Wafer fabs and wafer makers need to take particles off 150 mm wafers between process steps, cassette to cassette, without an operator touching a wafer. They need a dual-track wafer scrubber: one cabinet with two like lanes, each of which scrubs, rinses and dries one wafer at a time. Some surfaces stand contact and others don't, so each lane must offer both a contact and a contactless clean in one cycle.

The machine stands in a cleanroom and runs all day. Nothing metal may touch a wafer. A stop or power cut must not drop one. While one lane is open for cleaning, the other should carry on. Operators stand in front and need a place to set down a cassette box.

This is middle-priced capital equipment: cost matters, but after cleanliness and uptime. The maker is a general builder of process machines. It has sheet metal, welding, machining, plastics and electronics shops, and regular suppliers of castings, mouldings, extrusions, grinding, coatings and catalogue parts.

| Target or limit | Value |
|---|---|
| Machines a year | 40 |
| Wafer | 150 mm, 0.675 thick, flat 57.5 long |
| Cassette | H-bar, 25 slots at 4.76 mm, lowest 14.53 above its foot |
| Cassette set-down height | 900 to 1100 mm |
| Output | at least 50 wafers an hour a lane |
| Scrubbing force | adjustable, up to at least 8 N |
| Final spin | at least 8500 rpm |
| Change of scrubbing element | no tools |
| Floor space, with anything that stands beside it | 1700 x 1300 mm |
| Mass, dry | 350 kg, moved by hand on a level floor |
| Mains | 208 V, 10 A at most |
| Air | 5.5 bar, 12.7 mm tube |
| Nitrogen; water; vacuum | 5.5 bar; 1.4 bar, deionised; 500 mm Hg; 9.525 mm tubes |
| Drain and exhaust | PVC pipe, 48.3 mm outside |

# The design

**Two lanes in 1700 mm**

A lane needs a cassette lift, a wet chamber and a second lift. With the spindle 339 from each lift, a lane is 872 long over its belt arms. Two lanes end to end take 1744, over the limit before any cabinet is added. Side by side they sit 371 apart, since each chamber's base is 360 wide. The cabinet becomes 1500 x 915, with a ledge for controls in front and a deck at the right for boxes.

| Choice | Taken | Rejected, and why |
|---|---|---|
| Moving wafers | round belts in each lane | one robot for both: its fault stops both lanes |
| Reaching the wet chamber | the chuck sinks 125 into it | a rising tub would drag its drain and standpipes along |
| Holding the wafer | vacuum chuck | edge fingers stand in the brush's path |
| Cassette lift | lead screw | an air cylinder doesn't stop at 25 levels |

**One slot is three turns**

A 3/8-16 screw has a lead of 1.5875, so three turns give 4.76. The belts' top is at 993 and the platform at 1006. The lowest wafer must sink 13 + 14.53 = 27.5, and the highest 24 x 4.76 more, 141.8 in all. The stroke is 150. The screw's lead angle is about 3 degrees, under the 6 or so at which acetal slips on steel, so it holds the cassette without a brake.

**Getting a chuck between the belts**

Two edge belts carry the wafer over the chamber. Shut, their centres are 129 apart and the acetal guides 151. A full-face chuck can't pass, so the chuck is 70 across. It rises to 995, 2 above the belts, and takes the wafer. Each rail then draws back 31.5, which puts the belts 192 apart, and the wafer sinks through a mouth of 165. An acetal fork with two horns stops the wafer over the spindle. The horns rise on a 15 degree slope, so they leave the edge as they sink.

**Scrubbing with a few newtons**

The brush's column stands 162.6 from the spindle, and its bristles run from 85 to 240 along the arm. They cover 77 each side of the centre, past the wafer's 75.

The moving brush unit is heavy beside the force wanted, so a 1.5 kg counterweight on a 130:60 beam carries it, with an estimated 6 N to spare. A 16 bore cylinder then presses: 201 mm² at 0.75 bar gives 15 N, less 6, or 9 N at the wafer. The slide runs on ball bushes and the beam on ball bearings, to keep friction small at the low settings. The column still slides in an acetal bearing in the base, so the lowest usable force is to be tested.

**The contactless clean**

A high-pressure jet swings on an arm of 150, whose shaft is 150 from the spindle, so it crosses the centre. A crank and link sweep it 76 degrees, to 110 and 85 from the centre, beyond the rim both ways. The orifice is 3 above the wafer. When parked, the arm clears a rising wafer by 24, or by 16 where its sensor first sees it. An air-driven 70:1 pump makes 343 bar from 4.9 bar of air and needs no large motor.

**Spinning dry above water**

A servo motor drives the spindle directly at 9500 rpm. A gear motor below it does the slow turning through a roller clutch that the fast motor overruns. Vacuum enters between two lip seals on a hardened 10 mm track, where the surface runs at 995 rad/s x 5 mm = 5 m/s. The lower bearing's 12 bore passes over this track without touching it.

The motors for spindle, brush and jet sit below the chamber. Their shafts come up through standpipes, and caps or the air ring roof them. Nitrogen flows past the upper bearing and out under the chuck, against the water.

**Pieces for 40 machines**

| Family | Material | Process, and what it asks |
|---|---|---|
| Frame | S235 tube, mostly 31.75 x 3 | sawn, jig drilled, welded, powder coated; square cuts |
| Skin, valve panel, pump tray | stainless 304, 1.52 | laser and fold; open corners, no welded seams |
| Card cage, supply box | DC01 | laser and fold, painted; they stay dry |
| Lift and module plates | 6061 | laser where flat, milled where seats must line up; anodised or nickel plated |
| Quill, pulleys | 303; some pulleys brass or acetal | turned; bores and grooves from one chucking where possible |
| Spindle | 420 | turned; seal track hardened and ground |
| Tub, hood, drip lip | HDPE | vacuum formed; 3 degrees of draft, hot-gas welds |
| Chuck, wafer guides, wafer stops | acetal | turned or routed |
| Lids | acrylic | laser cut, bent hot |

Three forming moulds suit 80 chambers a year; injection moulds for shapes this size would not pay back. The cross tubes span 807.5. Two modules of an estimated 28 kg put 275 N on one tube, which sags 0.3 mm even with all of it at mid-span. A wafer then meets the next belt 0.3 below its top, a handover to be tested.

Bought parts include the motors, cylinders, valves, pump, filters, bearings, belts, castors and gas springs.

**When something stops**

The stop button drops the mains contactor. Lift, rails, swing and wafer stop have closed-centre valves, so none of them starts a stroke. The counterweight lifts the brush off, and the vacuum valve is open without power. Opening the front door, or a lid, track or hood on either lane, stops the pump, exhausts its air and dumps its water.

The spindle lifts can move while the pump is off, so the cabinet has to keep hands away from them. A machine on castors can't count on a wall, and an open lower back would leave the rear lift in reach. A perforated guard closes it, screwed to the sill and the rear panel, with a window for the inlets and a notch for the drain pipe and its hanger. Its holes are 10 across, and the lift is at least 120 behind them. The front door's switch stops only the pump, so two quarter-turn locks hold the door behind the sill, and they take a triangular key. They are drawn unlocked.

**Order of assembly**

1. Weld and coat the frame; fit castors, deck, supply, cards, valves, pump and ledge.
2. Build the scrub modules on the bench, then lower them in.
3. Fit mains box and drain, then the indexers.
4. Lay wiring and hoses; close the boxes.
5. Hang door and panels, then the rear guard, since the rear panel's screws go in through its opening; fit lids and the filter stand behind.

**Check against the brief**

| Target | Verdict |
|---|---|
| 40 a year, middle price | processes suit the volume; not costed |
| Wafer | met: guides 151, mouth 165 |
| Cassette | met: the top slot needs 141.8, and the lower limit sensor trips at about 147 of the 150 |
| Set-down height | met: 1006 |
| 50 an hour | to be tested; handling takes about 17 s of 72, leaving 55 for cleaning |
| 8 N | met by calculation: 9 N at 0.75 bar, and the regulator reaches 1 bar |
| 8500 rpm | set for 9500, motor rated 10000; balance to be tested; the flat puts the wafer's 27 g off centre by 0.9, which pulls 25 N sideways at 9500, and the wet chuck's grip against that must be worked out |
| Change without tools | met: lid knobs, track clamp, hood clips, one thumb screw and the knob on the brush's end |
| Floor space | met: 1532 x 1157 with the filter stand |
| Mass | met on the estimate of 295 kg; castors carry 125 each; reckoned on three of the four, since hard wheels seldom share evenly, each bears 295 / 3 = 98 |
| Mains | met: the transformer's 750 VA / 208 V = 3.6 A, with 8 A fuses ahead of it |
| Air, nitrogen, water, vacuum, drain | met: unions and pipe of the given sizes, 4.9 bar for the pump, 400 mm Hg at the vacuum switch; water flow at 1.4 bar through the filters to be tested |
| No metal on the wafer | met: polyurethane, acetal and nylon only |
| No dropped wafer | valves hold by design; a stop at full speed to be tested; if a power cut also stops the building's vacuum, air fills the tank through its inlet, which needs a check valve |
| Contact and contactless clean | met: a brush and a jet in each lane |
| Place for a cassette box | met: a deck of 487 x 769 |
| Cleanroom, all day | not shown: particles at the wafer must be counted, and belts, seals and brush run for life |
| Other lane carries on | missed for the jet: a guard open on either lane stops the shared pump. Brush and rinse carry on. Each lane's guards must shut off and vent only its own jet line, so that the pump can run on for the other. Still to be worked out: a second valve in each line, since a single one that sticks would leave 343 bar under an open lid, and a vent for each |

Weak spots, all of them open:

- The two long ledge covers have folded edges for leaning on, but the keypad cases have none. With free ends, 300 N in mid-span gives 300 x 205 / 4 over the 24.6 mm³ left beside the two display windows, or 620 MPa. 304 yields at about 205 MPa, so they must not be leant on until they too have folded edges, which must leave room for the keypad board.
- A lid lifts off, or a track tilts, while its spindle still turns: the guards' switches cut only the pump, and the board merely reads them. Each lid and each track needs a lock that holds until the spindle stands, and each lane's guards must cut its servo drive.
- The cassette lifts stand open for loading, so fingers can reach them while they move. Each needs a clear cover with a switch that cuts that lift's motor while it is open; the screw then holds the cassette. Still to be worked out: the cover's hinge and its height over a loaded cassette, with the lanes only 371 apart, and a switch for the motor's 1.2 A, since the other guards' switches carry 1 A.

The model that follows has no folded keypad edges, lid or track locks, drive cut-offs, cassette lift covers, separate jet shut-offs or vacuum check valve. It can't be released without them.

design.py (build123d, millimetres) builds the pieces and their assembly, and ends with product, the parts list, where each made piece names the folder of its shop programs. Its other words: bodies: what moves as one, the first standing still; joins: how the copies of a body hold; joints: a tree, each at 0 in the pose drawn; stops: copies that meet at the end of a range; loops: pins that close a linkage; couples: gears, screws, belts and cables; order: each copy with the way it comes from, and how far; show: about six seconds of the product at work; beside: lies by the product; yearly: how many are made in a year; spec: the ratings, loads, sizes and flows of such a product; drives: what moves each axis; tools: tool points with their payload; harnesses: wires and cables with their ends, holds and runs, cut to length. Part 1 of 8:

FILE: design.py
"""Dual-track wafer scrubber: two lanes, each a send indexer, a scrub module and a receive indexer, in one cabinet."""
import functools
import itertools
import math

from build123d import *


SIDES = (-1, 1)
AXES = {"X": (1, 0, 0), "Y": (0, 1, 0), "Z": (0, 0, 1)}


def on_circle(radius, angle, centre=(0, 0)):
    return centre[0] + radius * math.cos(math.radians(angle)), centre[1] + radius * math.sin(math.radians(angle))


def about(size, middle=0):
    return middle - size / 2, middle + size / 2


def grid(us, vs):
    return list(itertools.product(us, vs))


def row(first, pitch, count):
    return [first + pitch * n for n in range(count)]


def heading(start, end):
    return math.degrees(math.atan2(end[1] - start[1], end[0] - start[0]))


def swung(point, centre, angle):
    return on_circle(math.dist(point, centre), heading(centre, point) + angle, centre)


# ======================================================================================================================
# Sizes
# ======================================================================================================================
# ---- Stock, threads and fits
SKIN, STRIP, THIN_PLATE, QUARTER, PLATE, HALF = 1.52, 3.04, 4.76, 6.35, 9.53, 12.7
FLAT_T, BAR, TUBE, POST_W, TUBE_WALL, TUBE_CORNER, ANGLE_T = 9.525, 25.4, 31.75, 44.45, 3, 1.5, 3
CORNER_RELIEF = 4 * SKIN + 0.6  # by which a flange is shorter than its side of a pan
PITCH = {3: 0.5, 4: 0.7, 5: 0.8, 6: 1, 8: 1.25}
CLEAR = {3: 3.4, 4: 4.5, 5: 5.5, 6: 6.6, 8: 9}
LOCK_WASHER_T = {4: 0.5, 5: 0.6}
TAP_DEPTH = {3: 10, 4: 14, 5: 15, 6: 17}
PRESS, SEAT, SLIP, END_PLAY, LEAD_IN = 0.02, 0.01, 0.03, 0.1, 0.5
PIVOT_D, PIVOT_HOLE = 5, 5.03  # shoulder screws with an M4 thread
SMALL_BUSH, LARGE_BUSH, BUSH_PLAY = 12, 22, 0.4  # threaded bushes of panel parts
STANDOFF_HOLE, CLINCH_HOLE, GROMMET_HOLE, SMALL_GROMMET_HOLE, SENSOR_D, SENSOR_L, LIMIT_SENSOR_L = 4.2, 5.4, 28, 16, 8, 20, 30

# ---- Cabinet
LENGTH, DEPTH, HEIGHT = 1500, 915, 950
MID_X, MID_Y = LENGTH / 2, DEPTH / 2
LANE_Y = {"front": 322, "rear": 693}
INDEXER_X, SPINDLE_X = {"send": 212, "receive": 890}, 551
PAN, INSET, SKIRT_Z, SEAM_Z = 20, 22, 90, 635
FACE_X, TRIM_W, MAINS_PANEL_W, REAR_PANEL_Z = (12, LENGTH - 12), 74, 368, 490
CASTOR_D, CASTOR_H, CASTOR_HOLES, CASTOR_TRAIL, PAD = 76, 92, grid(about(61.5), about(51.5)), 22, (100, 90, 7.94)
FRAME_Z = CASTOR_H + PAD[2]
SILL_Z, WAIST_Z, LEDGE_Z = FRAME_Z + TUBE, 680, 900  # tops of the rails
UNDER_WAIST = WAIST_Z - TUBE
RAIL_Y, END_X, POST_X = about(DEPTH - 2 * INSET - TUBE, MID_Y), about(LENGTH - 2 * INSET - TUBE, MID_X), about(LENGTH - 2 * INSET - POST_W, MID_X)
RAIL_L, CROSS_L = LENGTH - 2 * (INSET + POST_W), DEPTH - 2 * (INSET + TUBE)
INDEXER_BOLTS, SCRUB_BOLTS, MODULE_BOLTS_Y = about(100), about(380), about(200)
DECK_X, DECK_Y, DECK_SCREWS = (992, LENGTH - INSET + SKIN), (125, DEPTH - INSET + SKIN), (-300, 0, 300)
BEARER_X, BEARER_Y = (DECK_X[0] + SKIN + TUBE / 2, END_X[1]), (135, 880)
CROSS_X = sorted([x + u for x in INDEXER_X.values() for u in INDEXER_BOLTS] + [SPINDLE_X + u for u in SCRUB_BOLTS] + [BEARER_X[0]])
CLIP_W, FRONT_CLIP_X, CLIP_X, CLIP_Y = 25, (95, 480, 1060, 1400), (95, 290, 800, 1060, 1400), (74, 150, DEPTH - 150, DEPTH - 74)
UPRIGHT_X, UPRIGHT_Y, SHORT_CLIP_X = (415, 725, 1105, 1360), 884, (460, 640)  # between the rear lane and the rear panel
REAR_GUARD_SILL_X, REAR_GUARD_TOP_X = (420, 770, 1060, 1400), (500, 830, 1120, 1440)  # its screws in the sill rail and in the rear panel
KNUCKLE_D, LEAF_T, HINGE_L, DOOR_OPEN = 4.8, 1, 1440, 147
DOOR_AXIS, STRUT_TOP, STRUT_FOOT = (-2.6, SEAM_Z), (42, 525), (RAIL_Y[0], 235)  # y, z
STRUT_OPEN = math.dist(swung(STRUT_TOP, DOOR_AXIS, -DOOR_OPEN), STRUT_FOOT)
STRUT_TUBE_L, STRUT_EYE, STRUT_BOSS, STRUT_SPIGOT = 250, 20, (19.05, 10), 10
SILL_HOLE_X, TRIM_HOLE_Z = {9: (1290, 1400), 4: (1113, 1134)}, row(118, 310, 3)
DOOR_SWITCH, DOOR_SWITCH_X, DOOR_SWITCH_SCREWS = (32, 36, 14), 135, about(20)  # on the front sill
DOOR_LOCKS, LOCK_GRIP, LOCK_CAM = grid((465, 1045), [SILL_Z + 20]), INSET + TUBE + 1, (30, 16, 3)  # x, z; turned down, the cams lie behind the front sill
CARD_HOLDER, CARD_HOLDER_AT = (168, 135, 12), (258, 838)

# ---- Ledge
LEDGE_Y, LEDGE_SCREW_Y, LEDGE_FOOT, WELL_Z = (21, 124), 73, 14, 934
SHELF_TOP, COVER_Y = LEDGE_Z + SKIN, (LEDGE_Y[0], LEDGE_Y[1] - 2 * SKIN)
COVER_LIP = 25  # folded down along both edges of the two long covers, which are leant on
LEDGE_RAIL_Y, SHELF_SCREW_X = (RAIL_Y[0], LEDGE_Y[1] - TUBE / 2), (350, 1250)
KEYPAD_W, KEYPAD_X = 205, {"front": 80, "rear": 287}
STOP_PLATE_X, BLANK_X, SWITCH_PANEL_X, STRAP_X = (23, 78), (494, 1008), (1010, 1478), (1446, 1478)
STOP_BUTTON_AT, KEY_SWITCH_AT, SELECTOR_AT, PILOTS_AT, LABEL_AT = (48, 47), (1418, 68), (1362, 85), ((1040, 36), (1200, 40)), (1215, 82)
STRAP_SCREWS = grid([1463], (38, 105))
LEDGE_EARTH, FRAME_EARTH_Y = (80, 918), 479  # y, z on a cover's side; under the first cross tube
WINDOW, KEY_PITCH, POWER_KEY_AT, LOCK_AT = ((14, 118), (54, 110)), (12.5, 13), (28, 36), (58, 36)
KEYPAD_BOARD, KEYPAD_SCREWS, KEYPAD_STANDOFF = ((3.5, 201.5), (50, 120)), grid((8.5, 196.5), (55, 114)), 12
DISPLAYS, KEY_TAIL_AT, KEYPAD_RIBBON_AT, KEYPAD_SWITCHES_AT = ((64, 98), (64, 66)), (157, 89), (160, 108), (176, 58)

# ---- On the deck
TRAY, TRAY_AT, TRAY_END = (160, 400, 14), (1398, 712), (136, 95)
TRAY_SCREWS, HANDLE_SCREWS = about(100), (-60, 0, 60)
WAFER_BOX, WAFER_BOX_AT, WAFER_BOX_RIM = (195, 180, 185), (1138, 298), 98

# ---- Mains box, supply and card cage
MAINS_BOX, MAINS_AT = (250, 438, 103), (135, 704)  # wide, high, deep; x and z of its middle
MAINS_SCREWS, MAINS_COVER_SCREWS, MAINS_GROMMET = grid((-50, 100), (-195, 150)), about(300), (30, -160)
MAINS_FUSES, BREAKER_AT, MAINS_LAMP_AT, BUZZER_AT, CONDUIT_AT = ((95, 35), (54, 35), (76, 74)), (0, 46), (4, 80), (-85, 56), (85, 55)
BREAKER_POLES, BREAKER_SCREWS, MAINS_PLUG_AT = (-19, 0, 19), grid([0], about(36)), (-47, 56)
MAINS_FUSE_AMPS = {"fuse 1": 8, "fuse 2": 8, "coil fuse": 1}
SUPPLY_FUSE_AMPS = {"primary fuse 1": 8, "primary fuse 2": 8, **{f"{lane} {volts} V fuse": amps for volts, amps in ((5, 1), (24, 6), (48, 6)) for lane in LANE_Y}, "18 V fuse": 20, "34 V fuse": 15}
CONTACTOR_AT, TERMINALS_AT, EARTH_AT = (-10, 50), (-10, -80), (85, -110)
UNIT_SCREWS = grid(about(20), [0])  # two M4 in the back of each small unit
BAR_X, BAR_HOLES_Y, BAR_Z = (225, 385, 545, 735, 905, 1005), (75, 310, 520), SILL_Z + BAR
SUPPLY, SUPPLY_AT, SUPPLY_LIP = (230, 280, 228), (310, 200), 60
SUPPLY_FUSES, SUPPLY_GROMMETS, SUPPLY_COVER_SCREWS = grid(row(-76, 38, 5), (140, 105)), grid((-80, 0, 80), [185]), grid(about(200), [SUPPLY_LIP - 7])
TRANSFORMER_AT, TRANSFORMER_SCREWS, RECTIFIERS_AT, SUPPLY_EARTH = (-5, 70), grid(about(80), about(70)), ((95, 20), (95, 65)), (-100, 60)
BOARD_T, POWER_BOARD, POWER_BOARD_AT = 1.6, (146, 74), (0, -35)
POWER_BOARD_SCREWS = [*grid(about(136), about(64)), (0, 32)]
POWER_TERMINALS = {"rectifier": -54, "front 24 V": -30, "rear 24 V": -14, "front 5 V": 36, "rear 5 V": 52}
BOARD, RIBBON_BAY, KEYPAD_SOCKET_X = (160, 150), (60, 30), 18
PROCESSOR_SOCKETS = {"5 V": (-64, 2), "servo drive": (52, 4)}  # x, pins
INTERFACE_SOCKETS = {"24 V": (-70.5, 4), "send indexer": (-51, 14), "scrub motors": (-25.5, 12), "receive indexer": (0, 14), "scrub valves": (34.5, 24), "services": (66, 10)}
INDEXER_NETS = "#_LIFT_1 #_LIFT_2 #_BELT +24V_# +24V_VALVES GND GND +5V_ENCODERS #_ENC_A #_ENC_B #_WAFER #_TOP #_BOTTOM #_CASSETTE"
HEADER_COILS = {"lift": "LIFT_VALVE LOWER_VALVE", "jet": "JET_VALVE", "swing": "SWING_VALVE PARK_VALVE", "rail": "SHUT_VALVE OPEN_VALVE", "stop": "STOP_VALVE PASS_VALVE"}
AIR_VALVES, MODULE_INPUTS = " ".join([*HEADER_COILS.values(), "PRESS_VALVE CHUCK_VALVE"]), "CHUCK_UP CHUCK_DOWN RAILS_OPEN RAILS_SHUT BRUSH_PARKED JET_PARKED"
SERVICE_VALVES, SIGNALS, SERVICE_INPUTS = "BRUSH_WATER RINSE_WATER TOP_NITROGEN BACK_NITROGEN", "BUZZER PILOT", "FLOW VACUUM"
SOCKET_NETS = {"24 V": "+24V +24V GND GND", "send indexer": INDEXER_NETS.replace("#", "SEND"), "receive indexer": INDEXER_NETS.replace("#", "RECEIVE"),
               "scrub motors": "SCRUB_1 SCRUB_2 BRUSH JET TRACK GND +24V_MODULE +24V_MODULE +24V_MODULE +5V_ENCODERS SCRUB_ENC_A SCRUB_ENC_B",
               "scrub valves": f"+24V_VALVES {AIR_VALVES} GND +24V_VALVES LID {MODULE_INPUTS} TRACK_WAFER PUMP PRESSURE", "services": f"{SERVICE_VALVES} {SIGNALS} +24V_VALVES GND {SERVICE_INPUTS}",
               "servo drive": "DRIVE_SPEED DRIVE_ENABLE DRIVE_READY GND"}
GUIDE_T, GROOVE_X, GROOVE_W = 9.5, 6.5, 1.9
CAGE, CAGE_AT = (BOARD[0] + 0.6 + 2 * (GROOVE_X + SKIN), 158, 96), ((CROSS_X[0] + CROSS_X[2]) / 2, 104)
CARD_Z, GUIDE_SCREWS = {"front": (9, 33), "rear": (53, 77)}, grid((12, 146), (21, 65))  # interface board, processor board
CAGE_SCREW_Y, HANGER_Y, HANGER_DROP = (135, 235), {"filter": 115, "capacitor": 300}, 155

# ---- Fluids
SLOPE, SLOPE_Y, SLOPE_FOOT = 58, 90, 30
VALVE_PANEL, GAUGE_PANEL = ((530, 860), 195), ((888, 1022), 135)  # x, and length of the slope
HEADER_L, HEADER_PORTS, HEADER_SCREWS, GALLERY = 152, row(18, 30, 5), (33, 123), (10.5, 142)  # at this pitch a valve screws in past its neighbours
WATER_HEADER_AT, NEEDLES_AT, FLOW_SWITCHES_AT = (-135, 160), grid(row(-115, 50, 4), [55]), ((82, 85), (132, 85))
REGULATOR_AT, BRUSH_GAUGE_AT, SPARE_PORTS = (-8, 108), (8, 48), grid((30, 116), [178])
VALVE_RAIL, VALVE_RAIL_Y, VALVE_RAIL_X, VALVE_RAIL_TIE = (230, 290), 60, CROSS_X[4], (-60, -210)  # wide, high; its screws from the lane
AIR_HEADER_AT, GAS_VALVES_AT, SERVO_AT, VACUUM_SWITCH_AT = (-75, -175), grid((-64, -20, 10, 55), [-255]), (75, -110), (-95, -255)
TANK_D, TANK_Y, TANK_Z = 150, (215, 615), 258
PUMP_RAIL_X, PUMP_TRAY, PUMP_TRAY_Y = (1098, 1376), (268, 270, 42), 467
PUMP_X, PUMP_RAIL_HOLE, PUMP_TRAY_SCREWS, PUMP_AT, PUMP_SCREWS = sum(PUMP_RAIL_X) / 2, 16, about(200), (-45, -30), grid(about(90), about(90))
GUARD_Z, GUARD_WINDOW, PUMP_GAUGE_AT, AIR_GAUGE_AT, GUARD_SCREWS = (24, 425), ((-102, -17), (180, 295)), (60, 198), (-45, 22), grid(about(180), [33])
PUMP_GAUGE_SCREWS, PUMP_AIR_AT = [on_circle(37.5, angle) for angle in row(90, 120, 3)], {"Pump air valve": (-60, 320), "Pump regulator": (-20, 320)}  # y, z on the guard's side
JET_VALVES_AT, DUMP_VALVE_AT = grid((-70, 10), [95]), (80, -8)
BULKHEAD, BULKHEAD_X, BULKHEAD_SCREWS = (150, 290), 1215, about(110)
INLETS, AIR_SET_AT = {"air": (50, 250), "nitrogen": (-50, 250), "vacuum": (-50, 200), "water": (0, 250)}, (30, 110)
SPARE_INLETS = [*grid((0, 50), [200]), *grid([-50], row(50, 50, 3))]
STAND_AT, STAND_SIDE, STAND_T, STAND_GAP, STAND_GROOVE = (1330, 1060), (210, 520), 8, 150, (2.5, 8)
SHELF_L, SHELF_Z, SHELF_TONGUE, SHELF_HOUSING, FILTER_X = 340, (180, 420), (150, 3), (156, 8.2, 2.5), row(-112.5, 75, 4)
STAND_SCREW_X = about(100)
PIPE_D, PIPE_WALL, SOCKET_D, SOCKET = 48.3, 3.7, 57, (26, 50)  # 1 1/2 inch schedule 40; floor and mouth from a fitting's middle
DUCT, DUCT_X, DUCT_Y, DUCT_SLOTS, DUCT_SCREWS = (30, 40, 1.5), (335, 835), 163, (25, 12), grid(CROSS_X[2:4], [157])  # y from the lane
DRAIN_Z, STACK_AT = 400, (309, 960)
DRAIN_FALL, DRAIN_HANGER_SCREWS = 1.2, (-10, 30)  # degrees: the 1/4 inch to the foot of drainage fittings

# ---- Gear motors and round belts
GEARBOX, MOTOR_CAN, MOTOR_PILOT, MOTOR_SHAFT, MOTOR_SHAFT_L, SHAFT_FLAT = (50.8, 35), (40, 62), 12.7, 6, 25, 0.5
MOTOR_SCREWS, MOTOR_L = grid(about(38), [0]), GEARBOX[1] + MOTOR_CAN[1]
CORD, BELT_TOP, SMALL_PULLEY, LARGE_PULLEY = 2.4, 993, 15.6, 21.6  # pulleys at the cord's middle

# ---- Indexer, about the middle of its platform
FOOT_H, FOOT_W, INDEXER_BASE = 31.75, 19.05, (180, 220)
INDEXER_Z = WAIST_Z + FOOT_H + HALF  # top of the base
PLATFORM, PLATFORM_Z, LIFT_STROKE, LEAD = (180, 204), 1006, 150, 25.4 / 16
BRIDGE_X, NOTCH_ROOT, NOTCH_MOUTH, TOOTH, TEETH_X, PIP, PIP_X = 6, (26, 19), 65, (9, 8, 3), row(36.5, 14, 4), (3, 4), 29.7  # for an H-bar cassette of 25 slots at 4.76
FENCE_Y, FENCE_X, SHORT_FENCE_X, FENCE_SCREWS, SHORT_FENCE_SCREWS = (83, 102), (-65, 65), (-65, 4.5), (0, 12), (-3, -15)
END_FENCE_X, END_FENCE_SCREWS = (17.5, FENCE_X[1]), (44, 59)  # its screws come from below
STOP_X, STOP_SCREW_Y = {"send": -23.5, "receive": 23.5}, 79.5  # every platform has both pairs of holes; the stops go in the pair away from the track
TREADLE_X, TREADLE_Y, TREADLE_FLOOR, TREADLE_SCREW_Y, TREADLE_HOLE_Y, CASSETTE_SENSOR_Y = (5.5, 16.5), (-102, -25), 4, -95, -72, -34
TOWER, TOWER_X, TOWER_SCREWS = 25.4, 77, about(13)
ARM_X, ARM_W, ARM_H, AXLE_H, ARM_RECESS, ARM_SCREW_X, WAFER_SENSOR_X = (22, 97), 20, 16, 9.5, 5, (70, 80), 41
TIP_X, SPOOL_X, AXLE_D, AXLE_BUSH_D = 28, 90, 4, 7
AXLE_Z = BELT_TOP - (SMALL_PULLEY + CORD) / 2
ARM_Z = AXLE_Z - AXLE_H
HEAD_Z = ARM_Z - PLATE
PULLEY_Y, WAFER_BELT_Y, RISER_BELT_Y, TIP_END, SPOOL_END = ARM_W / 2 + 0.2, 13, 33, 16, 36
BELT_MOTOR_AT, MOTOR_PULLEY_Y, MOTOR_PULLEY_L, MOTOR_GROOVES, PULLEY_SCREW = (-12, 30, 27), 39, 16, (8.5, 13), 3.2
BRACKET_SCREWS, JACK_L = about(36), 45
LIFT_MOTOR_AT, LEAD_SCREW_AT, GUIDE_ROD_AT, STEADY_ROD_AT = (62, -70), (50, 0), (52, 21), (52, -20)
LEAD_SCREW_D, LEAD_BEARING, NUT_D, GUIDE_ROD_D, STEADY_ROD_D, GUIDE_BUSH = 9.525, (19, 6), 14, 12, 8, (16, 40)
TIMING_PULLEY, TIMING_BELT_W, TIMING_SCREW_Z = (15.3, 12), 6, 9.7  # 24 teeth at 2
CARRIAGE_X, CARRIAGE_Y, CARRIAGE_H, RISER_SCREWS = (38, 62), (-44, 33), 47, grid([-36], (19, 36))
RISER_Y, RISER_HEAD, PLATFORM_SCREW_Y = (-96, -50, -28), 38, (-88, -60)
LIMIT_SENSOR_Z = {"top": 203, "bottom": 46}  # over the base: the carriage's flag reaches each 2.5 before its stop
FLAG, FLAG_SCREWS = ((-43, 7), (0, 12)), grid((-37, -28), [6])
TOWER_HOLE_Z = (78, 171)
SENSOR_BOARD, SENSOR_BOARD_AT, SENSOR_BOARD_SCREWS, SPACER_L = (38, 56), (-66, -58), ((11, -12), (-11, 12)), 8
SENSOR_EYE_X, SENSOR_TRUNK_X, SENSOR_SOCKET_Y, TRIMMER_AT = -2, -4, {"top": 20, "bottom": 9.5, "cassette": -1}, (-14, 1)
SCREEN, SCREEN_AT, SCREEN_SCREWS, SCREEN_TIE = (17, 64, 48), (16, -58), grid([11], about(44)), (-22, 38)

# ---- Scrub module, about its spindle
SCRUB_BASE, SCRUB_Z = (464, 360), WAIST_Z + PLATE  # top of the base
CHAMBER, CHAMBER_T, CHAMBER_CORNER, CHAMBER_FLANGE, CHAMBER_DRAFT, MOUTH_D = (365, 316), 3, 32, 6, 3, 165
TUB_Z, RIM_Z, SHOULDER_Z, TUB_CORNER, HOOD_CORNER = 770, 895, 950, 12, 16
MOUTH_RIM = (184, 1.5)
DRIP_LIP_Z, DRIP_LIP_INSET, DRIP_LIP_T, DRIP_LIP_CURL = (-15, 10), 6, 2, 4  # from the seam, and from the chamber's outside
PILLAR_D, PILLARS, SKIRT_H, SKIRT_PLAY = 12.7, ((-150, -70), (150, -70), (-75, 128), (152, 128)), 6, 0.5
DRAIN_AT, OUTLET_L, SPRAY_X, SPRAY_Y, GLAND = (-138, 95), 45, -150, (-14, 0, 14), (22, 50, 22)
CHUCK_D, CHUCK_H, CHUCK_TOP, CHUCK_HUB, CHUCK_SEAT, CHUCK_GROOVE, CHUCK_STROKE = 70, 28, 870, 26, 23, (2, 0.8), 125
CHUCK_SCREW_Z, AIR_RING_D, AIR_RING_Z, AIR_RING_TOP, AIR_RING_COLLAR, AIR_RING_SCREW_Z = 852, 90, 801, 864, 58, 812.5
CHUCK_RINGS, CHUCK_SKIRT, GUTTER_Z, OUTLET_Z, NECK_Z = (31, 16), (20, 6), 837, 841, 847
QUILL_D, QUILL_BORE, QUILL_Z, QUILL_TOP, QUILL_FLANGE, PURGE_Z = 38, 24, 528, 835, (56, 20), 14
QUILL_NECK, QUILL_BUSH_D, BELL_PILOT, PILOT_L, PILOT_DEPTH = (33, 16), 46, 45, 2.5, 3
QUILL_SCREWS = [on_circle(23.5, angle) for angle in row(90, 120, 3)]
SPINDLE_D, SPINDLE_BODY_D, SPINDLE_BORE, SPINDLE_BEARING, SPINDLE_TAIL, SEAL = 12, 15.875, 5, (28, 8), 50, (22, 6, 7.5)
SEAL_TRACK_D, SEAL_TRACK_Z = 10, (-31, -1)  # hardened and ground; the lower bearing passes over it without touching
O_RING_Z, SADDLE_H, BALL_BUSH_D, LIFT_ROD_X, LIFT_CYLINDER_Y, BUFFER_L = 860, 31, 21, about(110), 56, 27
SADDLE_Z = QUILL_Z - SADDLE_H
TIE_Z, LIFT_CYLINDER_SCREWS = SADDLE_Z - BUFFER_L - QUARTER, ((-14, -14), (14, 14))
BELL_W, BELL_H, BELL_WINDOW, SPIN_PILOT, SPIN_SCREWS = 57, 40, (10, 26, 4.5), 38.1, grid(about(47.14), about(47.14))  # NEMA 23
SPIN_MOTOR_L, SPIN_SHAFT, SPIN_SPIGOT, CUP_D, CUP_H, CLUTCH_D, HUB_Z = 90, 8, (48, 10), 56, 51, 12, (8, 39)
COUPLING_SCREWS = ((SPIN_SHAFT, -10), (SEAL_TRACK_D, 10))  # bore, height
CUP_Z = SADDLE_Z - BELL_H - SPIN_MOTOR_L - CUP_H

# ---- Brush, about its column
COLUMN_AT, BRUSH_SWING, BRUSH_PRESS, BRUSH_Z, BRUSH_D, BRUSH_X = (-115, -115), 45, 10, 892.3, 32, (85, 240)
BRUSH_WORK = 6  # the bristles meet the wafer after 5.6 of the stroke, so the air sets their force and no stop does
COLUMN_D, COLUMN_BORE, COLUMN_FOOT_D, COLUMN_BEARING_D, MITRE_BOX, MITRE_SHAFT = 25.4, 15.875, 22, 34, 32, 8
ARBOR_HUB_D, ARBOR_D, ARBOR_X = 15.875, 10, 19
SLIDE_Z, SLIDE_RODS, SLIDE_BUSH_L, THRUST_BUSH_D, SLIDE_FRONT = 600, ((-40, 0), (100, -10)), 57, 26, -30
COLUMN_Z, DRIVE_SHAFT_Z, LEVER_Z, LEVER_D = (587, 610, BRUSH_Z - MITRE_BOX / 2), (578, 864), (574, 599.4), 52
LEVER_L, LEVER_TIP_D, SWING_CYLINDER_L = 50, 16, 130
LEVER_PIN = on_circle(LEVER_L, 90 - BRUSH_SWING / 2)
SWING_POST, PRESS_AT, PRESS_SCREWS = (LEVER_PIN[0] + SWING_CYLINDER_L, LEVER_PIN[1]), (50, -8), ((-10, -10), (10, 10))
LEVER_FLANK = 90 + BRUSH_SWING / 2 + math.degrees(math.acos((LEVER_D - LEVER_TIP_D) / 2 / LEVER_L))  # the way it faces with the brush over the spindle
SWING_STOP_AT = on_circle(38, LEVER_FLANK - 90, on_circle((LEVER_D + PILLAR_D) / 2, LEVER_FLANK))
BEAM_X, BEAM_Y, WEIGHT = (45, 105, 235), SLIDE_FRONT - 5.8, (50.8, 95)  # slide's roller, pivot and weight
BEAM_AXLE, BEAM_BEARING, BEAM_POST_T, BEAM_POST_SCREWS, FOLLOWER = (8, 20), (16, 5), 19.05, grid(about(13), [0]), (8, 5)

# ---- Jet, about its shaft
JET_AT, JET_SWEEP, JET_ARM_Z, NOZZLE_Z, NOZZLE_L = (120, 90), 76, 928, 873.7, 18  # 3 over the wafer
JET_PARK = 43  # degrees off the spindle: the arm stands 24 clear of a rising wafer, and 16 where the park sensor first sees it
SWIVEL_PORT, SWIVEL_NECK, SWIVEL_RING = (9.1, 1.6, 12), (6.4, 2), (6.1, 1.6)  # ISO 6149 M8 x 1: the cone's mouth, depth and angle; the stud's neck; its O-ring
JET_SHAFT_D, JET_SHAFT_Z, JET_BEARING_D, JET_TUBE_D, JET_BORE, SPRAY_BORE, TUBE_BEND = 12, (640, 895), 20, 6.35, 3.15, 4.55, 16
JET_REACH, JET_PARKED = math.hypot(*JET_AT), heading(JET_AT, (0, 0)) - JET_PARK
SPRAY_GRIP = 0.15  # of gland and nozzle on their tube
JET_PATH = [(0, 0, JET_SHAFT_Z[1] - 15 - JET_ARM_Z), (0, 0, 0), (JET_REACH, 0, 0), (JET_REACH, 0, NOZZLE_Z + 10 - JET_ARM_Z)]
SPRAY_DIP, SPRAY_RISE = 15, 141  # each nozzle looks at the wafer's middle
SPRAY_PATH = [(x, 0, z) for x, z in ((0, -25), (0, SPRAY_RISE), on_circle(62, -SPRAY_DIP, (0, SPRAY_RISE)))]
ROCKER_L, LINK_L, CRANK_Z, JET_END_PLAY = 30, 70, SCRUB_Z + 6, 0.6
CRANK_L, ROCKER_Y = on_circle(ROCKER_L, 90 - JET_SWEEP / 2)
JET_MOTOR_AT, ROCKER_PIN = [(JET_AT[0] + x, JET_AT[1] + ROCKER_Y) for x in (-LINK_L, CRANK_L)]
PARK_SENSOR_AT = on_circle(25, heading(JET_AT, ROCKER_PIN) - 13, JET_AT)  # the steel rocker covers it in its last 4 degrees

# ---- Track
TRACK_L, SIDE_Y, SIDE_Z, TILT = 450, (118, 118 + FLAT_T), (-23.25, 8.5), 60  # heights from the shaft
TILT_AXIS = (-218, BELT_TOP - (LARGE_PULLEY + CORD) / 2)  # x, z: the track tilts about its own shaft
TRACK_BELT_Y, GUIDE_Y, TRACK_RAIL_Y, RAIL_STROKE, RAIL_TOP = 96, (107, 117), 108, 31.5, 9  # shut, the guides are 151 apart for a 150 wafer
WAFER_D, TYRE_Y = 150, 87  # shut, belts and tyres run 64.5 and 55.5 from the middle, well inside the wafer's flat at 69.3
TRACK_SHAFT_D, CROSS_ROD_D, CROSS_ROD_X, IDLER_X, IDLER_L, GUIDE_SCREW_X = 6.35, 6, about(370), (-75, 75, 218), {"Belt idler": 16, "End idler": 25}, row(-198, 66, 7)
JOURNAL_BUSH_D, RAIL_BUSH, HUB_D, KEY_PIN_D, KEYWAY, KEYWAY_DEPTH = 10, (12, 35), 12, 2, (220, 2.1, 1), 1
END_SCREW_Z, RAIL_CYLINDER, RAIL_CYLINDER_Z, RAIL_CYLINDER_SCREWS = (-18, -9.5), (24, 136, 16), -33, about(100)
RAIL_ROD_X, LEG_Y, LEG_SCREWS, REST_LEG_X = TRACK_L / 2 - 16, SIDE_Y[1] + 0.5, about(14), 218
LEG_BAR_Z, TRACK_MOTOR_Z = 915, 800
STAY_PIVOT, STAY_KNOB, STAY_Y = (-115, 968), (-35, 885), SIDE_Y[1] + 50
STAY_SLOT = math.dist(STAY_PIVOT, STAY_KNOB) - 3, math.dist(swung(STAY_PIVOT, TILT_AXIS, TILT), STAY_KNOB)
LID, LID_T, LID_POST_L, LID_POST_X, LID_SWITCH_X, HOSE_CLIP_X = (456, 271, 18), 4.5, 16, (-172, 0, 172), -150, (-165, -20, 130)
LID_KNOBS = [(LID_POST_X[0], sum(SIDE_Y) / 2), (LID_POST_X[2], -sum(SIDE_Y) / 2)]
SWITCH, SWITCH_PLUNGER, SWITCH_SCREWS = (20, 6.5, 10), (3, 5.2, 9), about(10)
TRACK_SENSOR_X, TILT_SWITCH_Y, HOOD_CLIP_X, END_PLATE_Z = -16, 126.5, about(230), (RAIL_CYLINDER_Z - 9, -15)

# ---- Wafer stop, about the bend of its bracket. Its two horns rise on a slope, so that they draw back from the wafer as they sink
STOP_SLOPE, STOP_STROKE, STOP_REACH, HORN_D, HORN_ANGLE = 15, 20, 69, 8, 30
HORN_AT = on_circle((WAFER_D + HORN_D) / 2, HORN_ANGLE)  # from the spindle; further apart than the wafer's flat is long
STOP_BEND = (HORN_AT[0] + (STOP_REACH + STOP_STROKE) / math.cos(math.radians(STOP_SLOPE)) - (BELT_TOP - TILT_AXIS[1] - END_PLATE_Z[1]) * math.tan(math.radians(STOP_SLOPE)), END_PLATE_Z[1])
STOP_CYLINDER, STOP_ROD_Y, STOP_HEAD_X = ((-48, 2), about(32), (-13, 0)), about(16), (-55, -49)
STOP_CYLINDER_SCREWS, STOP_SCREWS, STOP_BRACKET_SCREWS = grid((-37, -17), [0]), grid([sum(STOP_HEAD_X) / 2], STOP_ROD_Y), grid([(TRACK_L + QUARTER) / 2], about(18))


# ======================================================================================================================
# Sketches and features. A sketch's two coordinates are y, z across X; x, z across Y; and x, y across Z.
# ======================================================================================================================
def rectangle(u, v, radius=0):
    with BuildSketch() as sketch:
        with Locations((sum(u) / 2, sum(v) / 2)):
            Rectangle(abs(u[1] - u[0]), abs(v[1] - v[0]))
        if radius:
            fillet(sketch.vertices(), radius)
    return sketch.sketch


def circles(d, centres=((0, 0),)):
    with BuildSketch() as sketch:
        with Locations(*centres):
            Circle(d / 2)
    return sketch.sketch


def hexagon(across_flats):
    with BuildSketch() as sketch:
        RegularPolygon(across_flats / 2, 6, major_radius=False)
    return sketch.sketch


def outline(points, radius=0):
    clockwise = sum(a[0] * b[1] - a[1] * b[0] for a, b in itertools.pairwise([*points, points[0]])) < 0
    with BuildSketch() as sketch:
        Polygon(*(points[::-1] if clockwise else points), align=None)
        if radius:
            fillet(sketch.vertices(), radius)
    return sketch.sketch


def slot(start, end, width):
    with BuildSketch() as sketch:
        with Locations(((start[0] + end[0]) / 2, (start[1] + end[1]) / 2)):
            SlotCenterToCenter(math.dist(start, end), width, rotation=heading(start, end))
    return sketch.sketch


def lever(boss_d, tip, tip_d):
    """A boss at the origin and a round tip, joined by their tangents."""
    way, spread = heading((0, 0), tip), math.degrees(math.acos((boss_d - tip_d) / 2 / math.hypot(*tip)))
    boss, end = [[on_circle(d / 2, way + turn, centre) for turn in (-spread, middle, spread)] for d, centre, middle in ((boss_d, (0, 0), 180), (tip_d, tip, 0))]
    with BuildSketch() as sketch:
        with BuildLine():
            Line(boss[0], end[0])
            ThreePointArc(*end)
            Line(end[2], boss[2])
            ThreePointArc(*boss[::-1])
        make_face()
    return sketch.sketch


def folded(points, t=SKIN):
    """The section of a sheet that lies to the left of the points, bent at one thickness."""
    near = [Vector(*point) for point in points]
    normals = [Vector(0, 0, 1).cross(b - a).normalized() for a, b in itertools.pairwise(near)]
    pairs = list(zip([normals[0], *normals], [*normals, normals[-1]]))
    far = [point + (a + b) * (t / (1 + a.dot(b))) for point, (a, b) in zip(near, pairs)]
    with BuildSketch() as sketch:
        Polygon(*near, *far[::-1], align=None)
        for corners, (a, b) in list(zip(zip(near, far), pairs))[1:-1]:
            for corner, radius in zip(corners, (2 * t, t) if a.cross(b).Z > 0 else (t, 2 * t)):
                fillet(sketch.vertices().sort_by_distance(corner)[0], radius)
    return sketch.sketch


def channel(u, back, edge, t=SKIN):
    """A folded U: its outside lies on back, and both legs end at edge."""
    points = [(u[0], edge), (u[0], back), (u[1], back), (u[1], edge)]
    return folded(points if edge > back else points[::-1], t)


def pad(sketch, axis, span, mode=Mode.ADD):
    plane = {"X": Plane.YZ.offset(span[0]), "Y": Plane.XZ.offset(-span[0]), "Z": Plane.XY.offset(span[0])}[axis]
    extrude(plane * sketch, span[1] - span[0], dir=AXES[axis], mode=mode)


def pocket(sketch, axis, span):
    pad(sketch, axis, span, Mode.SUBTRACT)


def block(x, y, z, radius=0):
    pad(rectangle(x, y, radius), "Z", z)


def boss(d, span, centres=((0, 0),), axis="Z"):
    pad(circles(d, centres), axis, span)


def drill(d, span, centres=((0, 0),), axis="Z"):
    pocket(circles(d, centres), axis, span)


def turned(points, mode=Mode.ADD):
    """Revolves an outline of (radius, z)."""
    revolve(Plane.XZ * outline(points), Axis.Z, mode=mode)


def shaft(d, span, edge=0.3):
    low, high = span
    turned([(0, low), (d / 2 - edge, low), (d / 2, low + edge), (d / 2, high - edge), (d / 2 - edge, high), (0, high)])


def sleeve(d, bore, span, edge=0.3):
    shaft(d, span, edge)
    drill(bore, span)


def cord_grooves(pitch_d, heights):
    revolve(Plane.XZ * circles(CORD + 0.2, grid([pitch_d / 2 + 0.1], heights)), Axis.Z, mode=Mode.SUBTRACT)


def square_tube(axis, span, size=(TUBE, TUBE)):
    pad(rectangle(about(size[0]), about(size[1]), TUBE_WALL + TUBE_CORNER), axis, span)
    pocket(rectangle(about(size[0] - 2 * TUBE_WALL), about(size[1] - 2 * TUBE_WALL), TUBE_CORNER), axis, span)


def pan(width, length, depth=PAN, end_depth=None):
    """A sheet on z = 0 with its four edges folded up, and open corners."""
    pad(channel(about(width), 0, depth), "Y", about(length - CORNER_RELIEF))
    pad(channel(about(length), 0, end_depth or depth), "X", about(width - CORNER_RELIEF))


def tie_slots(centre, axis, span):
    for v in about(9, centre[1]):
        pocket(rectangle(about(5, centre[0]), about(2.5, v), 0.5), axis, span)


def size_of(span):
    return span[1] - span[0]


def middle_of(span):
    return sum(span) / 2


def shifted(points, by):
    return [(u + by[0], v + by[1]) for u, v in points]


# ======================================================================================================================
# Frame
# ======================================================================================================================
TOP_WALL, BOTTOM_WALL, SHEET = (0, TUBE), (-TUBE, 0), (0, SKIN)
PUMP_BOLT_X = (PUMP_RAIL_X[0] + PUMP_RAIL_HOLE, PUMP_RAIL_X[1] - PUMP_RAIL_HOLE)


def along_rail(xs):
    return [(x - MID_X, 0) for x in xs]


def along_cross(ys):
    return [(0, y - MID_Y) for y in ys]


def make_castor_pad():
    with BuildPart() as part:
        block(about(PAD[0]), about(PAD[1]), (0, PAD[2]), 4)
        drill(8, (0, PAD[2]), CASTOR_HOLES)
    return part.part


def make_corner_post():
    with BuildPart() as part:
        square_tube("Z", (0, LEDGE_Z - FRAME_Z), (POST_W, TUBE))
        drill(STRUT_SPIGOT + 0.2, (0, POST_W), [(0, STRUT_FOOT[1] - FRAME_Z)], "X")
    return part.part


def make_strut_boss():
    """Welded into a front post, it takes the whole thread of the gas spring's pin."""
    with BuildPart() as part:
        boss(STRUT_BOSS[0], (0, STRUT_BOSS[1]))
        shaft(STRUT_SPIGOT, (-TUBE_WALL, 1), LEAD_IN)
        drill(6, (-TUBE_WALL, STRUT_BOSS[1]))
    return part.part


def make_sill_rail():
    with BuildPart() as part:
        square_tube("X", about(RAIL_L))
        drill(6, TOP_WALL, along_rail(PUMP_BOLT_X))
        drill(5, TOP_WALL, along_rail([*CLIP_X[:2], *[BULKHEAD_X + x for x in BULKHEAD_SCREWS], *[DOOR_SWITCH_X + x for x in DOOR_SWITCH_SCREWS]]))
        drill(5, TOP_WALL, along_rail(REAR_GUARD_SILL_X), "Y")
        for d, xs in SILL_HOLE_X.items():
            drill(d, BOTTOM_WALL, along_rail(xs), "Y")
    return part.part


def make_waist_rail():
    with BuildPart() as part:
        square_tube("X", about(RAIL_L))
        drill(5, TOP_WALL, along_rail(sorted({*CLIP_X, *FRONT_CLIP_X})))
        drill(5, TOP_WALL, shifted(along_rail(SHORT_CLIP_X), (0, UPRIGHT_Y - RAIL_Y[1])))
        drill(5, TOP_WALL, along_rail([DRAIN_X + x for x in DRAIN_HANGER_SCREWS]), "Y")
    return part.part


def make_ledge_rail():
    with BuildPart() as part:
        square_tube("X", about(RAIL_L))
        drill(5, TOP_WALL, along_rail(SHELF_SCREW_X))
        drill(5, BOTTOM_WALL, along_rail(FRONT_CLIP_X[::3]))
    return part.part


def make_ledge_arm():
    with BuildPart() as part:
        square_tube("Y", (0, LEDGE_Y[1] - INSET - TUBE))
    return part.part


def make_end_rail():
    with BuildPart() as part:
        square_tube("Y", about(CROSS_L))
        drill(5, TOP_WALL, along_cross(CLIP_Y))
    return part.part


def make_cross_tube():
    hung = {FRAME_EARTH_Y, *CAGE_SCREW_Y, *[y + v for y in HANGER_Y.values() for v in (0, 20)], *[y + v for y in LANE_Y.values() for v in (VALVE_RAIL_Y, DUCT_SCREWS[0][1])]}
    with BuildPart() as part:
        square_tube("Y", about(CROSS_L))
        drill(6, TOP_WALL, along_cross([y + v for y in LANE_Y.values() for v in MODULE_BOLTS_Y]))
        drill(5, BOTTOM_WALL, along_cross(sorted(hung)))
    return part.part


def make_rear_upright():
    """Stands on the rear waist rail, and holds the rear panel near its top edge"""
    height = LEDGE_Z - WAIST_Z
    with BuildPart() as part:
        block(about(BAR), about(HALF), (0, height))
        drill(5, (height - TAP_DEPTH[5], height))
    return part.part


def make_deck_leg():
    with BuildPart() as part:
        square_tube("Z", (0, HEIGHT - SKIN - TUBE - WAIST_Z))
        drill(4, TOP_WALL, [(0, 40)], "Y")  # vent for welding
    return part.part


def make_deck_bearer():
    with BuildPart() as part:
        square_tube("Y", [y - middle_of(DECK_Y) for y in BEARER_Y])
        drill(5, BOTTOM_WALL, grid(DECK_SCREWS, [0]), "X")
    return part.part


def make_base_bar():
    with BuildPart() as part:
        square_tube("Y", about(DEPTH - 2 * INSET), (BAR, BAR))
        drill(5, TOP_WALL, along_cross(BAR_HOLES_Y))
    return part.part


def make_pump_rail():
    """Both rails are one piece, turned end for end."""
    with BuildPart() as part:
        pad(outline([(0, 0), (TUBE, 0), (TUBE, ANGLE_T), (ANGLE_T, ANGLE_T), (ANGLE_T, BAR), (0, BAR)]), "Y", about(DEPTH - 2 * INSET))
        drill(CLEAR[6], (0, ANGLE_T), grid([PUMP_RAIL_HOLE], about(size_of(RAIL_Y))))
        drill(5, (0, ANGLE_T), grid([PUMP_RAIL_HOLE + 6], PUMP_TRAY_SCREWS))
    return part.part


# ======================================================================================================================
# Skin: each pan lies on its face, with y up the cabinet
# ======================================================================================================================
FRONT_PANEL_Z, DOOR_Z, TALL_Z = (SEAM_Z + KNUCKLE_D / 2, HEIGHT), (SKIRT_Z, SEAM_Z - KNUCKLE_D / 2), (SKIRT_Z, HEIGHT)
MAINS_PANEL_X, REAR_PANEL_X = (FACE_X[0], FACE_X[0] + MAINS_PANEL_W), (FACE_X[0] + MAINS_PANEL_W + 2, FACE_X[1])
TRIM_Y = about(DEPTH - 2 * (PAN + 1) - TRIM_W, MID_Y)
MAINS_UNIT_SCREWS = shifted(UNIT_SCREWS, CONTACTOR_AT) + shifted(UNIT_SCREWS, TERMINALS_AT)


def make_front_panel():
    with BuildPart() as part:
        pan(size_of(FACE_X), size_of(FRONT_PANEL_Z))
    return part.part


def make_door():
    with BuildPart() as part:
        pan(size_of(FACE_X), size_of(DOOR_Z))
        drill(LARGE_BUSH + BUSH_PLAY, SHEET, [(MID_X - x, z - middle_of(DOOR_Z)) for x, z in DOOR_LOCKS])
    return part.part


def make_end_panel():
    top = size_of(TALL_Z) / 2
    with BuildPart() as part:
        pan(size_of(TRIM_Y) - TRIM_W - 2, size_of(TALL_Z))
        drill(4, (top - SKIN, top), grid(row(-300, 150, 5), [12]), "Y")
    return part.part


def make_corner_trim():
    top = size_of(TALL_Z) / 2
    with BuildPart() as part:
        pan(TRIM_W, size_of(TALL_Z))
        drill(4, (top - SKIN, top), grid(about(40), [12]), "Y")
        drill(4, about(TRIM_W), [(z - middle_of(TALL_Z), 12) for z in TRIM_HOLE_Z], "X")
    return part.part


def make_rear_panel():
    with BuildPart() as part:
        pan(size_of(REAR_PANEL_X), HEIGHT - REAR_PANEL_Z)
        foot = (REAR_PANEL_Z - HEIGHT) / 2
        drill(3, (foot, foot + SKIN), [(x - middle_of(REAR_PANEL_X), 11) for x in REAR_GUARD_TOP_X], "Y")
    return part.part


def make_rear_guard():
    """Closes the lower back round the inlets, and round the drain pipe and its hanger. Its x and z are the cabinet's."""
    left, right, top = REAR_PANEL_X[0], LENGTH - INSET - 2, REAR_PANEL_Z
    with BuildPart() as part:
        pad(folded([(PAN, top), (0, top), (0, FRAME_Z + 1)]), "X", (left, right))
        pocket(rectangle((left - 1, DRAIN_X + 50), (DRAIN_Z - 45, top + 1)), "Y", (-1, PAN + 1))
        pocket(rectangle(about(BULKHEAD[0] - 10, BULKHEAD_X), (SILL_Z + 30, SILL_Z + BULKHEAD[1] - 10), 5), "Y", SHEET)
        drill(10, SHEET, grid(row(500, 30, 21), row(190, 30, 9)), "Y")
        drill(CLEAR[5], SHEET, grid(REAR_GUARD_SILL_X, [SILL_Z - TUBE / 2]), "Y")
        drill(CLEAR[3], (top - SKIN, top), grid(REAR_GUARD_TOP_X, [11]))
    return part.part


def make_mains_panel():
    box = (MAINS_AT[0] - middle_of(MAINS_PANEL_X), MAINS_AT[1] - middle_of(TALL_Z))
    with BuildPart() as part:
        pan(MAINS_PANEL_W, size_of(TALL_Z))
        drill(CLEAR[4], SHEET, shifted([*MAINS_SCREWS, *MAINS_UNIT_SCREWS, EARTH_AT], box))
        drill(GROMMET_HOLE + 10, SHEET, shifted([MAINS_GROMMET], box))
    return part.part


def panel_clip(reach, tongue):
    """reach: from its screw to the pan's face."""
    wall = SKIN - reach
    with BuildPart() as part:
        pad(folded([(wall, 25), (wall, 0), (tongue, 0)]), "X", about(CLIP_W))
        drill(CLEAR[5], SHEET)
    return part.part


def make_panel_clip():
    return panel_clip(RAIL_Y[0], 10)


def make_short_panel_clip():
    return panel_clip(DEPTH - UPRIGHT_Y, 7)


def make_strut_bracket():
    """About the gas spring's pin; the ear's face is x = 0."""
    door = SKIN - STRUT_TOP[0]
    with BuildPart() as part:
        pad(folded([(-STRIP, 12), (-STRIP, door), (40, door)], STRIP), "Z", about(50))
        drill(6.1, (-STRIP, 0), axis="X")
        drill(5, (door, door + STRIP), [*grid([28], about(28)), (16, 0)], "Y")
    return part.part


def make_card_holder():
    width, height, depth = CARD_HOLDER
    with BuildPart() as part:
        pad(rectangle(about(width), about(height), 4), "Y", (-depth, 0))
        chamfer(part.faces().sort_by(Axis.Y)[0].edges(), 2)
        for z in about(60):
            pocket(rectangle(about(width - 24), about(46, z), 3), "Y", (-depth, 6 - depth))
            pocket(rectangle((8 - width / 2, width), about(52, z), 2), "Y", (-1, 0))
    return part.part


def make_deck():
    with BuildPart() as part:
        pan(size_of(DECK_X), size_of(DECK_Y), 26)
        drill(CLEAR[5], (-size_of(DECK_X) / 2, 0), grid(DECK_SCREWS, [SKIN + TUBE / 2]), "X")
    return part.part


# ======================================================================================================================
# Ledge: each cover starts at x = 0, with its top on z = 0
# ======================================================================================================================
COVERS_X = [STOP_PLATE_X, *[(x, x + KEYPAD_W) for x in KEYPAD_X.values()], BLANK_X, SWITCH_PANEL_X]
SHELF_WINDOW_X, SHELF_GROMMET_X = [x + KEYPAD_RIBBON_AT[0] for x in KEYPAD_X.values()], {"lamps": 1090, "mains": 1150}
STOP_CABLE_AT = (50, 917)  # x, z


def foot_screws(x):
    return grid((x[0] + LEDGE_FOOT - 5.5, x[1] - LEDGE_FOOT + 5.5), [LEDGE_SCREW_Y])

def ledge_cover(width, top, lipped=False):
    floor, legs_y = SHELF_TOP - top, about(size_of(COVER_Y) - CORNER_RELIEF, middle_of(COVER_Y)) if lipped else COVER_Y
    pad(folded([(width - LEDGE_FOOT, floor), (width, floor), (width, 0), (0, 0), (0, floor), (LEDGE_FOOT, floor)]), "Y", legs_y)
    if lipped:
        pad(channel(COVER_Y, 0, -COVER_LIP), "X", about(width - CORNER_RELIEF, width / 2))
    drill(3, (floor, floor + SKIN), foot_screws((0, width)))


def make_ledge_shelf():
    middle = (-MID_X, 0)
    with BuildPart() as part:
        pad(folded([(LEDGE_Y[0], 0), (LEDGE_Y[1], 0), (LEDGE_Y[1], HEIGHT - LEDGE_Z)]), "X", about(LENGTH - 2 * INSET))
        drill(CLEAR[5], SHEET, shifted(grid(SHELF_SCREW_X, LEDGE_RAIL_Y), middle))
        drill(CLEAR[3], SHEET, shifted([screw for x in COVERS_X for screw in foot_screws(x)], middle))
        for x in SHELF_WINDOW_X:
            pocket(rectangle(about(44, x - MID_X), about(30, LEDGE_SCREW_Y), 6), "Z", SHEET)
        drill(SMALL_GROMMET_HOLE, SHEET, shifted(grid(SHELF_GROMMET_X.values(), [LEDGE_SCREW_Y]), middle))
        drill(SMALL_GROMMET_HOLE, (COVER_Y[1], LEDGE_Y[1]), [(STOP_CABLE_AT[0] - MID_X, STOP_CABLE_AT[1] - LEDGE_Z)], "Y")
    return part.part


def make_stop_button_plate():
    with BuildPart() as part:
        ledge_cover(size_of(STOP_PLATE_X), WELL_Z)
        drill(LARGE_BUSH + BUSH_PLAY, (-SKIN, 0), shifted([STOP_BUTTON_AT], (-STOP_PLATE_X[0], 0)))
        drill(CLINCH_HOLE, SHEET, shifted([LEDGE_EARTH], (0, -WELL_Z)), "X")
    return part.part


def make_keypad_case():
    with BuildPart() as part:
        ledge_cover(KEYPAD_W, HEIGHT)
        for _, y in DISPLAYS:
            pocket(rectangle((WINDOW[0][0] + 2, WINDOW[0][1] - 4), about(18, y), 1), "Z", (-SKIN, 0))
        pocket(rectangle(about(18, KEY_TAIL_AT[0]), about(8, KEY_TAIL_AT[1] - 22), 2), "Z", (-SKIN, 0))
        drill(STANDOFF_HOLE, (-SKIN, 0), KEYPAD_SCREWS)
        drill(SMALL_BUSH + BUSH_PLAY, (-SKIN, 0), [POWER_KEY_AT, LOCK_AT])
    return part.part


def make_display_window():
    with BuildPart() as part:
        block(*WINDOW, (0, 1.5), 2)
    return part.part


def make_keypad_board():
    with BuildPart() as part:
        block(*KEYPAD_BOARD, (0, BOARD_T), 2)
        drill(3.2, (0, BOARD_T), KEYPAD_SCREWS)
    return part.part


def make_ledge_blank():
    with BuildPart() as part:
        ledge_cover(size_of(BLANK_X), HEIGHT, lipped=True)
    return part.part


def make_switch_panel():
    start = (-SWITCH_PANEL_X[0], 0)
    with BuildPart() as part:
        ledge_cover(size_of(SWITCH_PANEL_X), WELL_Z, lipped=True)
        drill(LARGE_BUSH + BUSH_PLAY, (-SKIN, 0), shifted([KEY_SWITCH_AT, SELECTOR_AT], start))
        drill(SMALL_BUSH + BUSH_PLAY, (-SKIN, 0), shifted(PILOTS_AT, start))
        drill(STANDOFF_HOLE, (-SKIN, 0), shifted(STRAP_SCREWS, start))
        drill(CLINCH_HOLE, about(2 * SKIN, size_of(SWITCH_PANEL_X)), shifted([LEDGE_EARTH], (0, -WELL_Z)), "X")
    return part.part


def make_ledge_end_strap():
    with BuildPart() as part:
        pad(folded([(size_of(STRAP_X), 0), (0, 0), (0, WELL_Z + 0.5 - HEIGHT)]), "Y", COVER_Y)
        drill(CLEAR[3], (-SKIN, 0), shifted(STRAP_SCREWS, (-STRAP_X[0], 0)))
    return part.part


def make_label_holder():
    with BuildPart() as part:
        block(about(130), about(42), (0, 10), 2)
        pocket(rectangle(about(118), about(30), 2), "Z", (8, 10))
    return part.part


# ======================================================================================================================
# Carrying tray
# ======================================================================================================================
TRAY_END_Y = about(TRAY[1] - PLATE - 4)
TRAY_STOP_SCREWS = grid(about(110), [-20])


def make_tray_floor():
    with BuildPart() as part:
        pad(channel(about(TRAY[0]), 0, TRAY[2]), "Y", about(TRAY[1]))
        drill(CLEAR[4], SHEET, grid(TRAY_SCREWS, TRAY_END_Y))
        drill(CLEAR[4], SHEET, [(x, side * (TRAY_END_Y[1] + y)) for x, y in TRAY_STOP_SCREWS for side in SIDES])
    return part.part


def make_tray_end():
    width, height = TRAY_END
    with BuildPart() as part:
        pad(rectangle(about(width), (0, height)), "Y", about(PLATE))
        for x in about(62):
            pocket(rectangle(about(48, x), (20, height - 18), 8), "Y", about(PLATE))
        drill(4, (0, TAP_DEPTH[4]), grid(TRAY_SCREWS, [0]))
        drill(4, (height - TAP_DEPTH[4], height), grid(HANDLE_SCREWS, [0]))
    return part.part


def make_tray_handle():
    with BuildPart() as part:
        block(about(TRAY_END[0] + 8), (-8, 48), (0, QUARTER), 6)
        pocket(slot((-38, 24), (38, 24), 22), "Z", (0, QUARTER))
        drill(CLEAR[4], (0, QUARTER), grid(HANDLE_SCREWS, [0]))
    return part.part
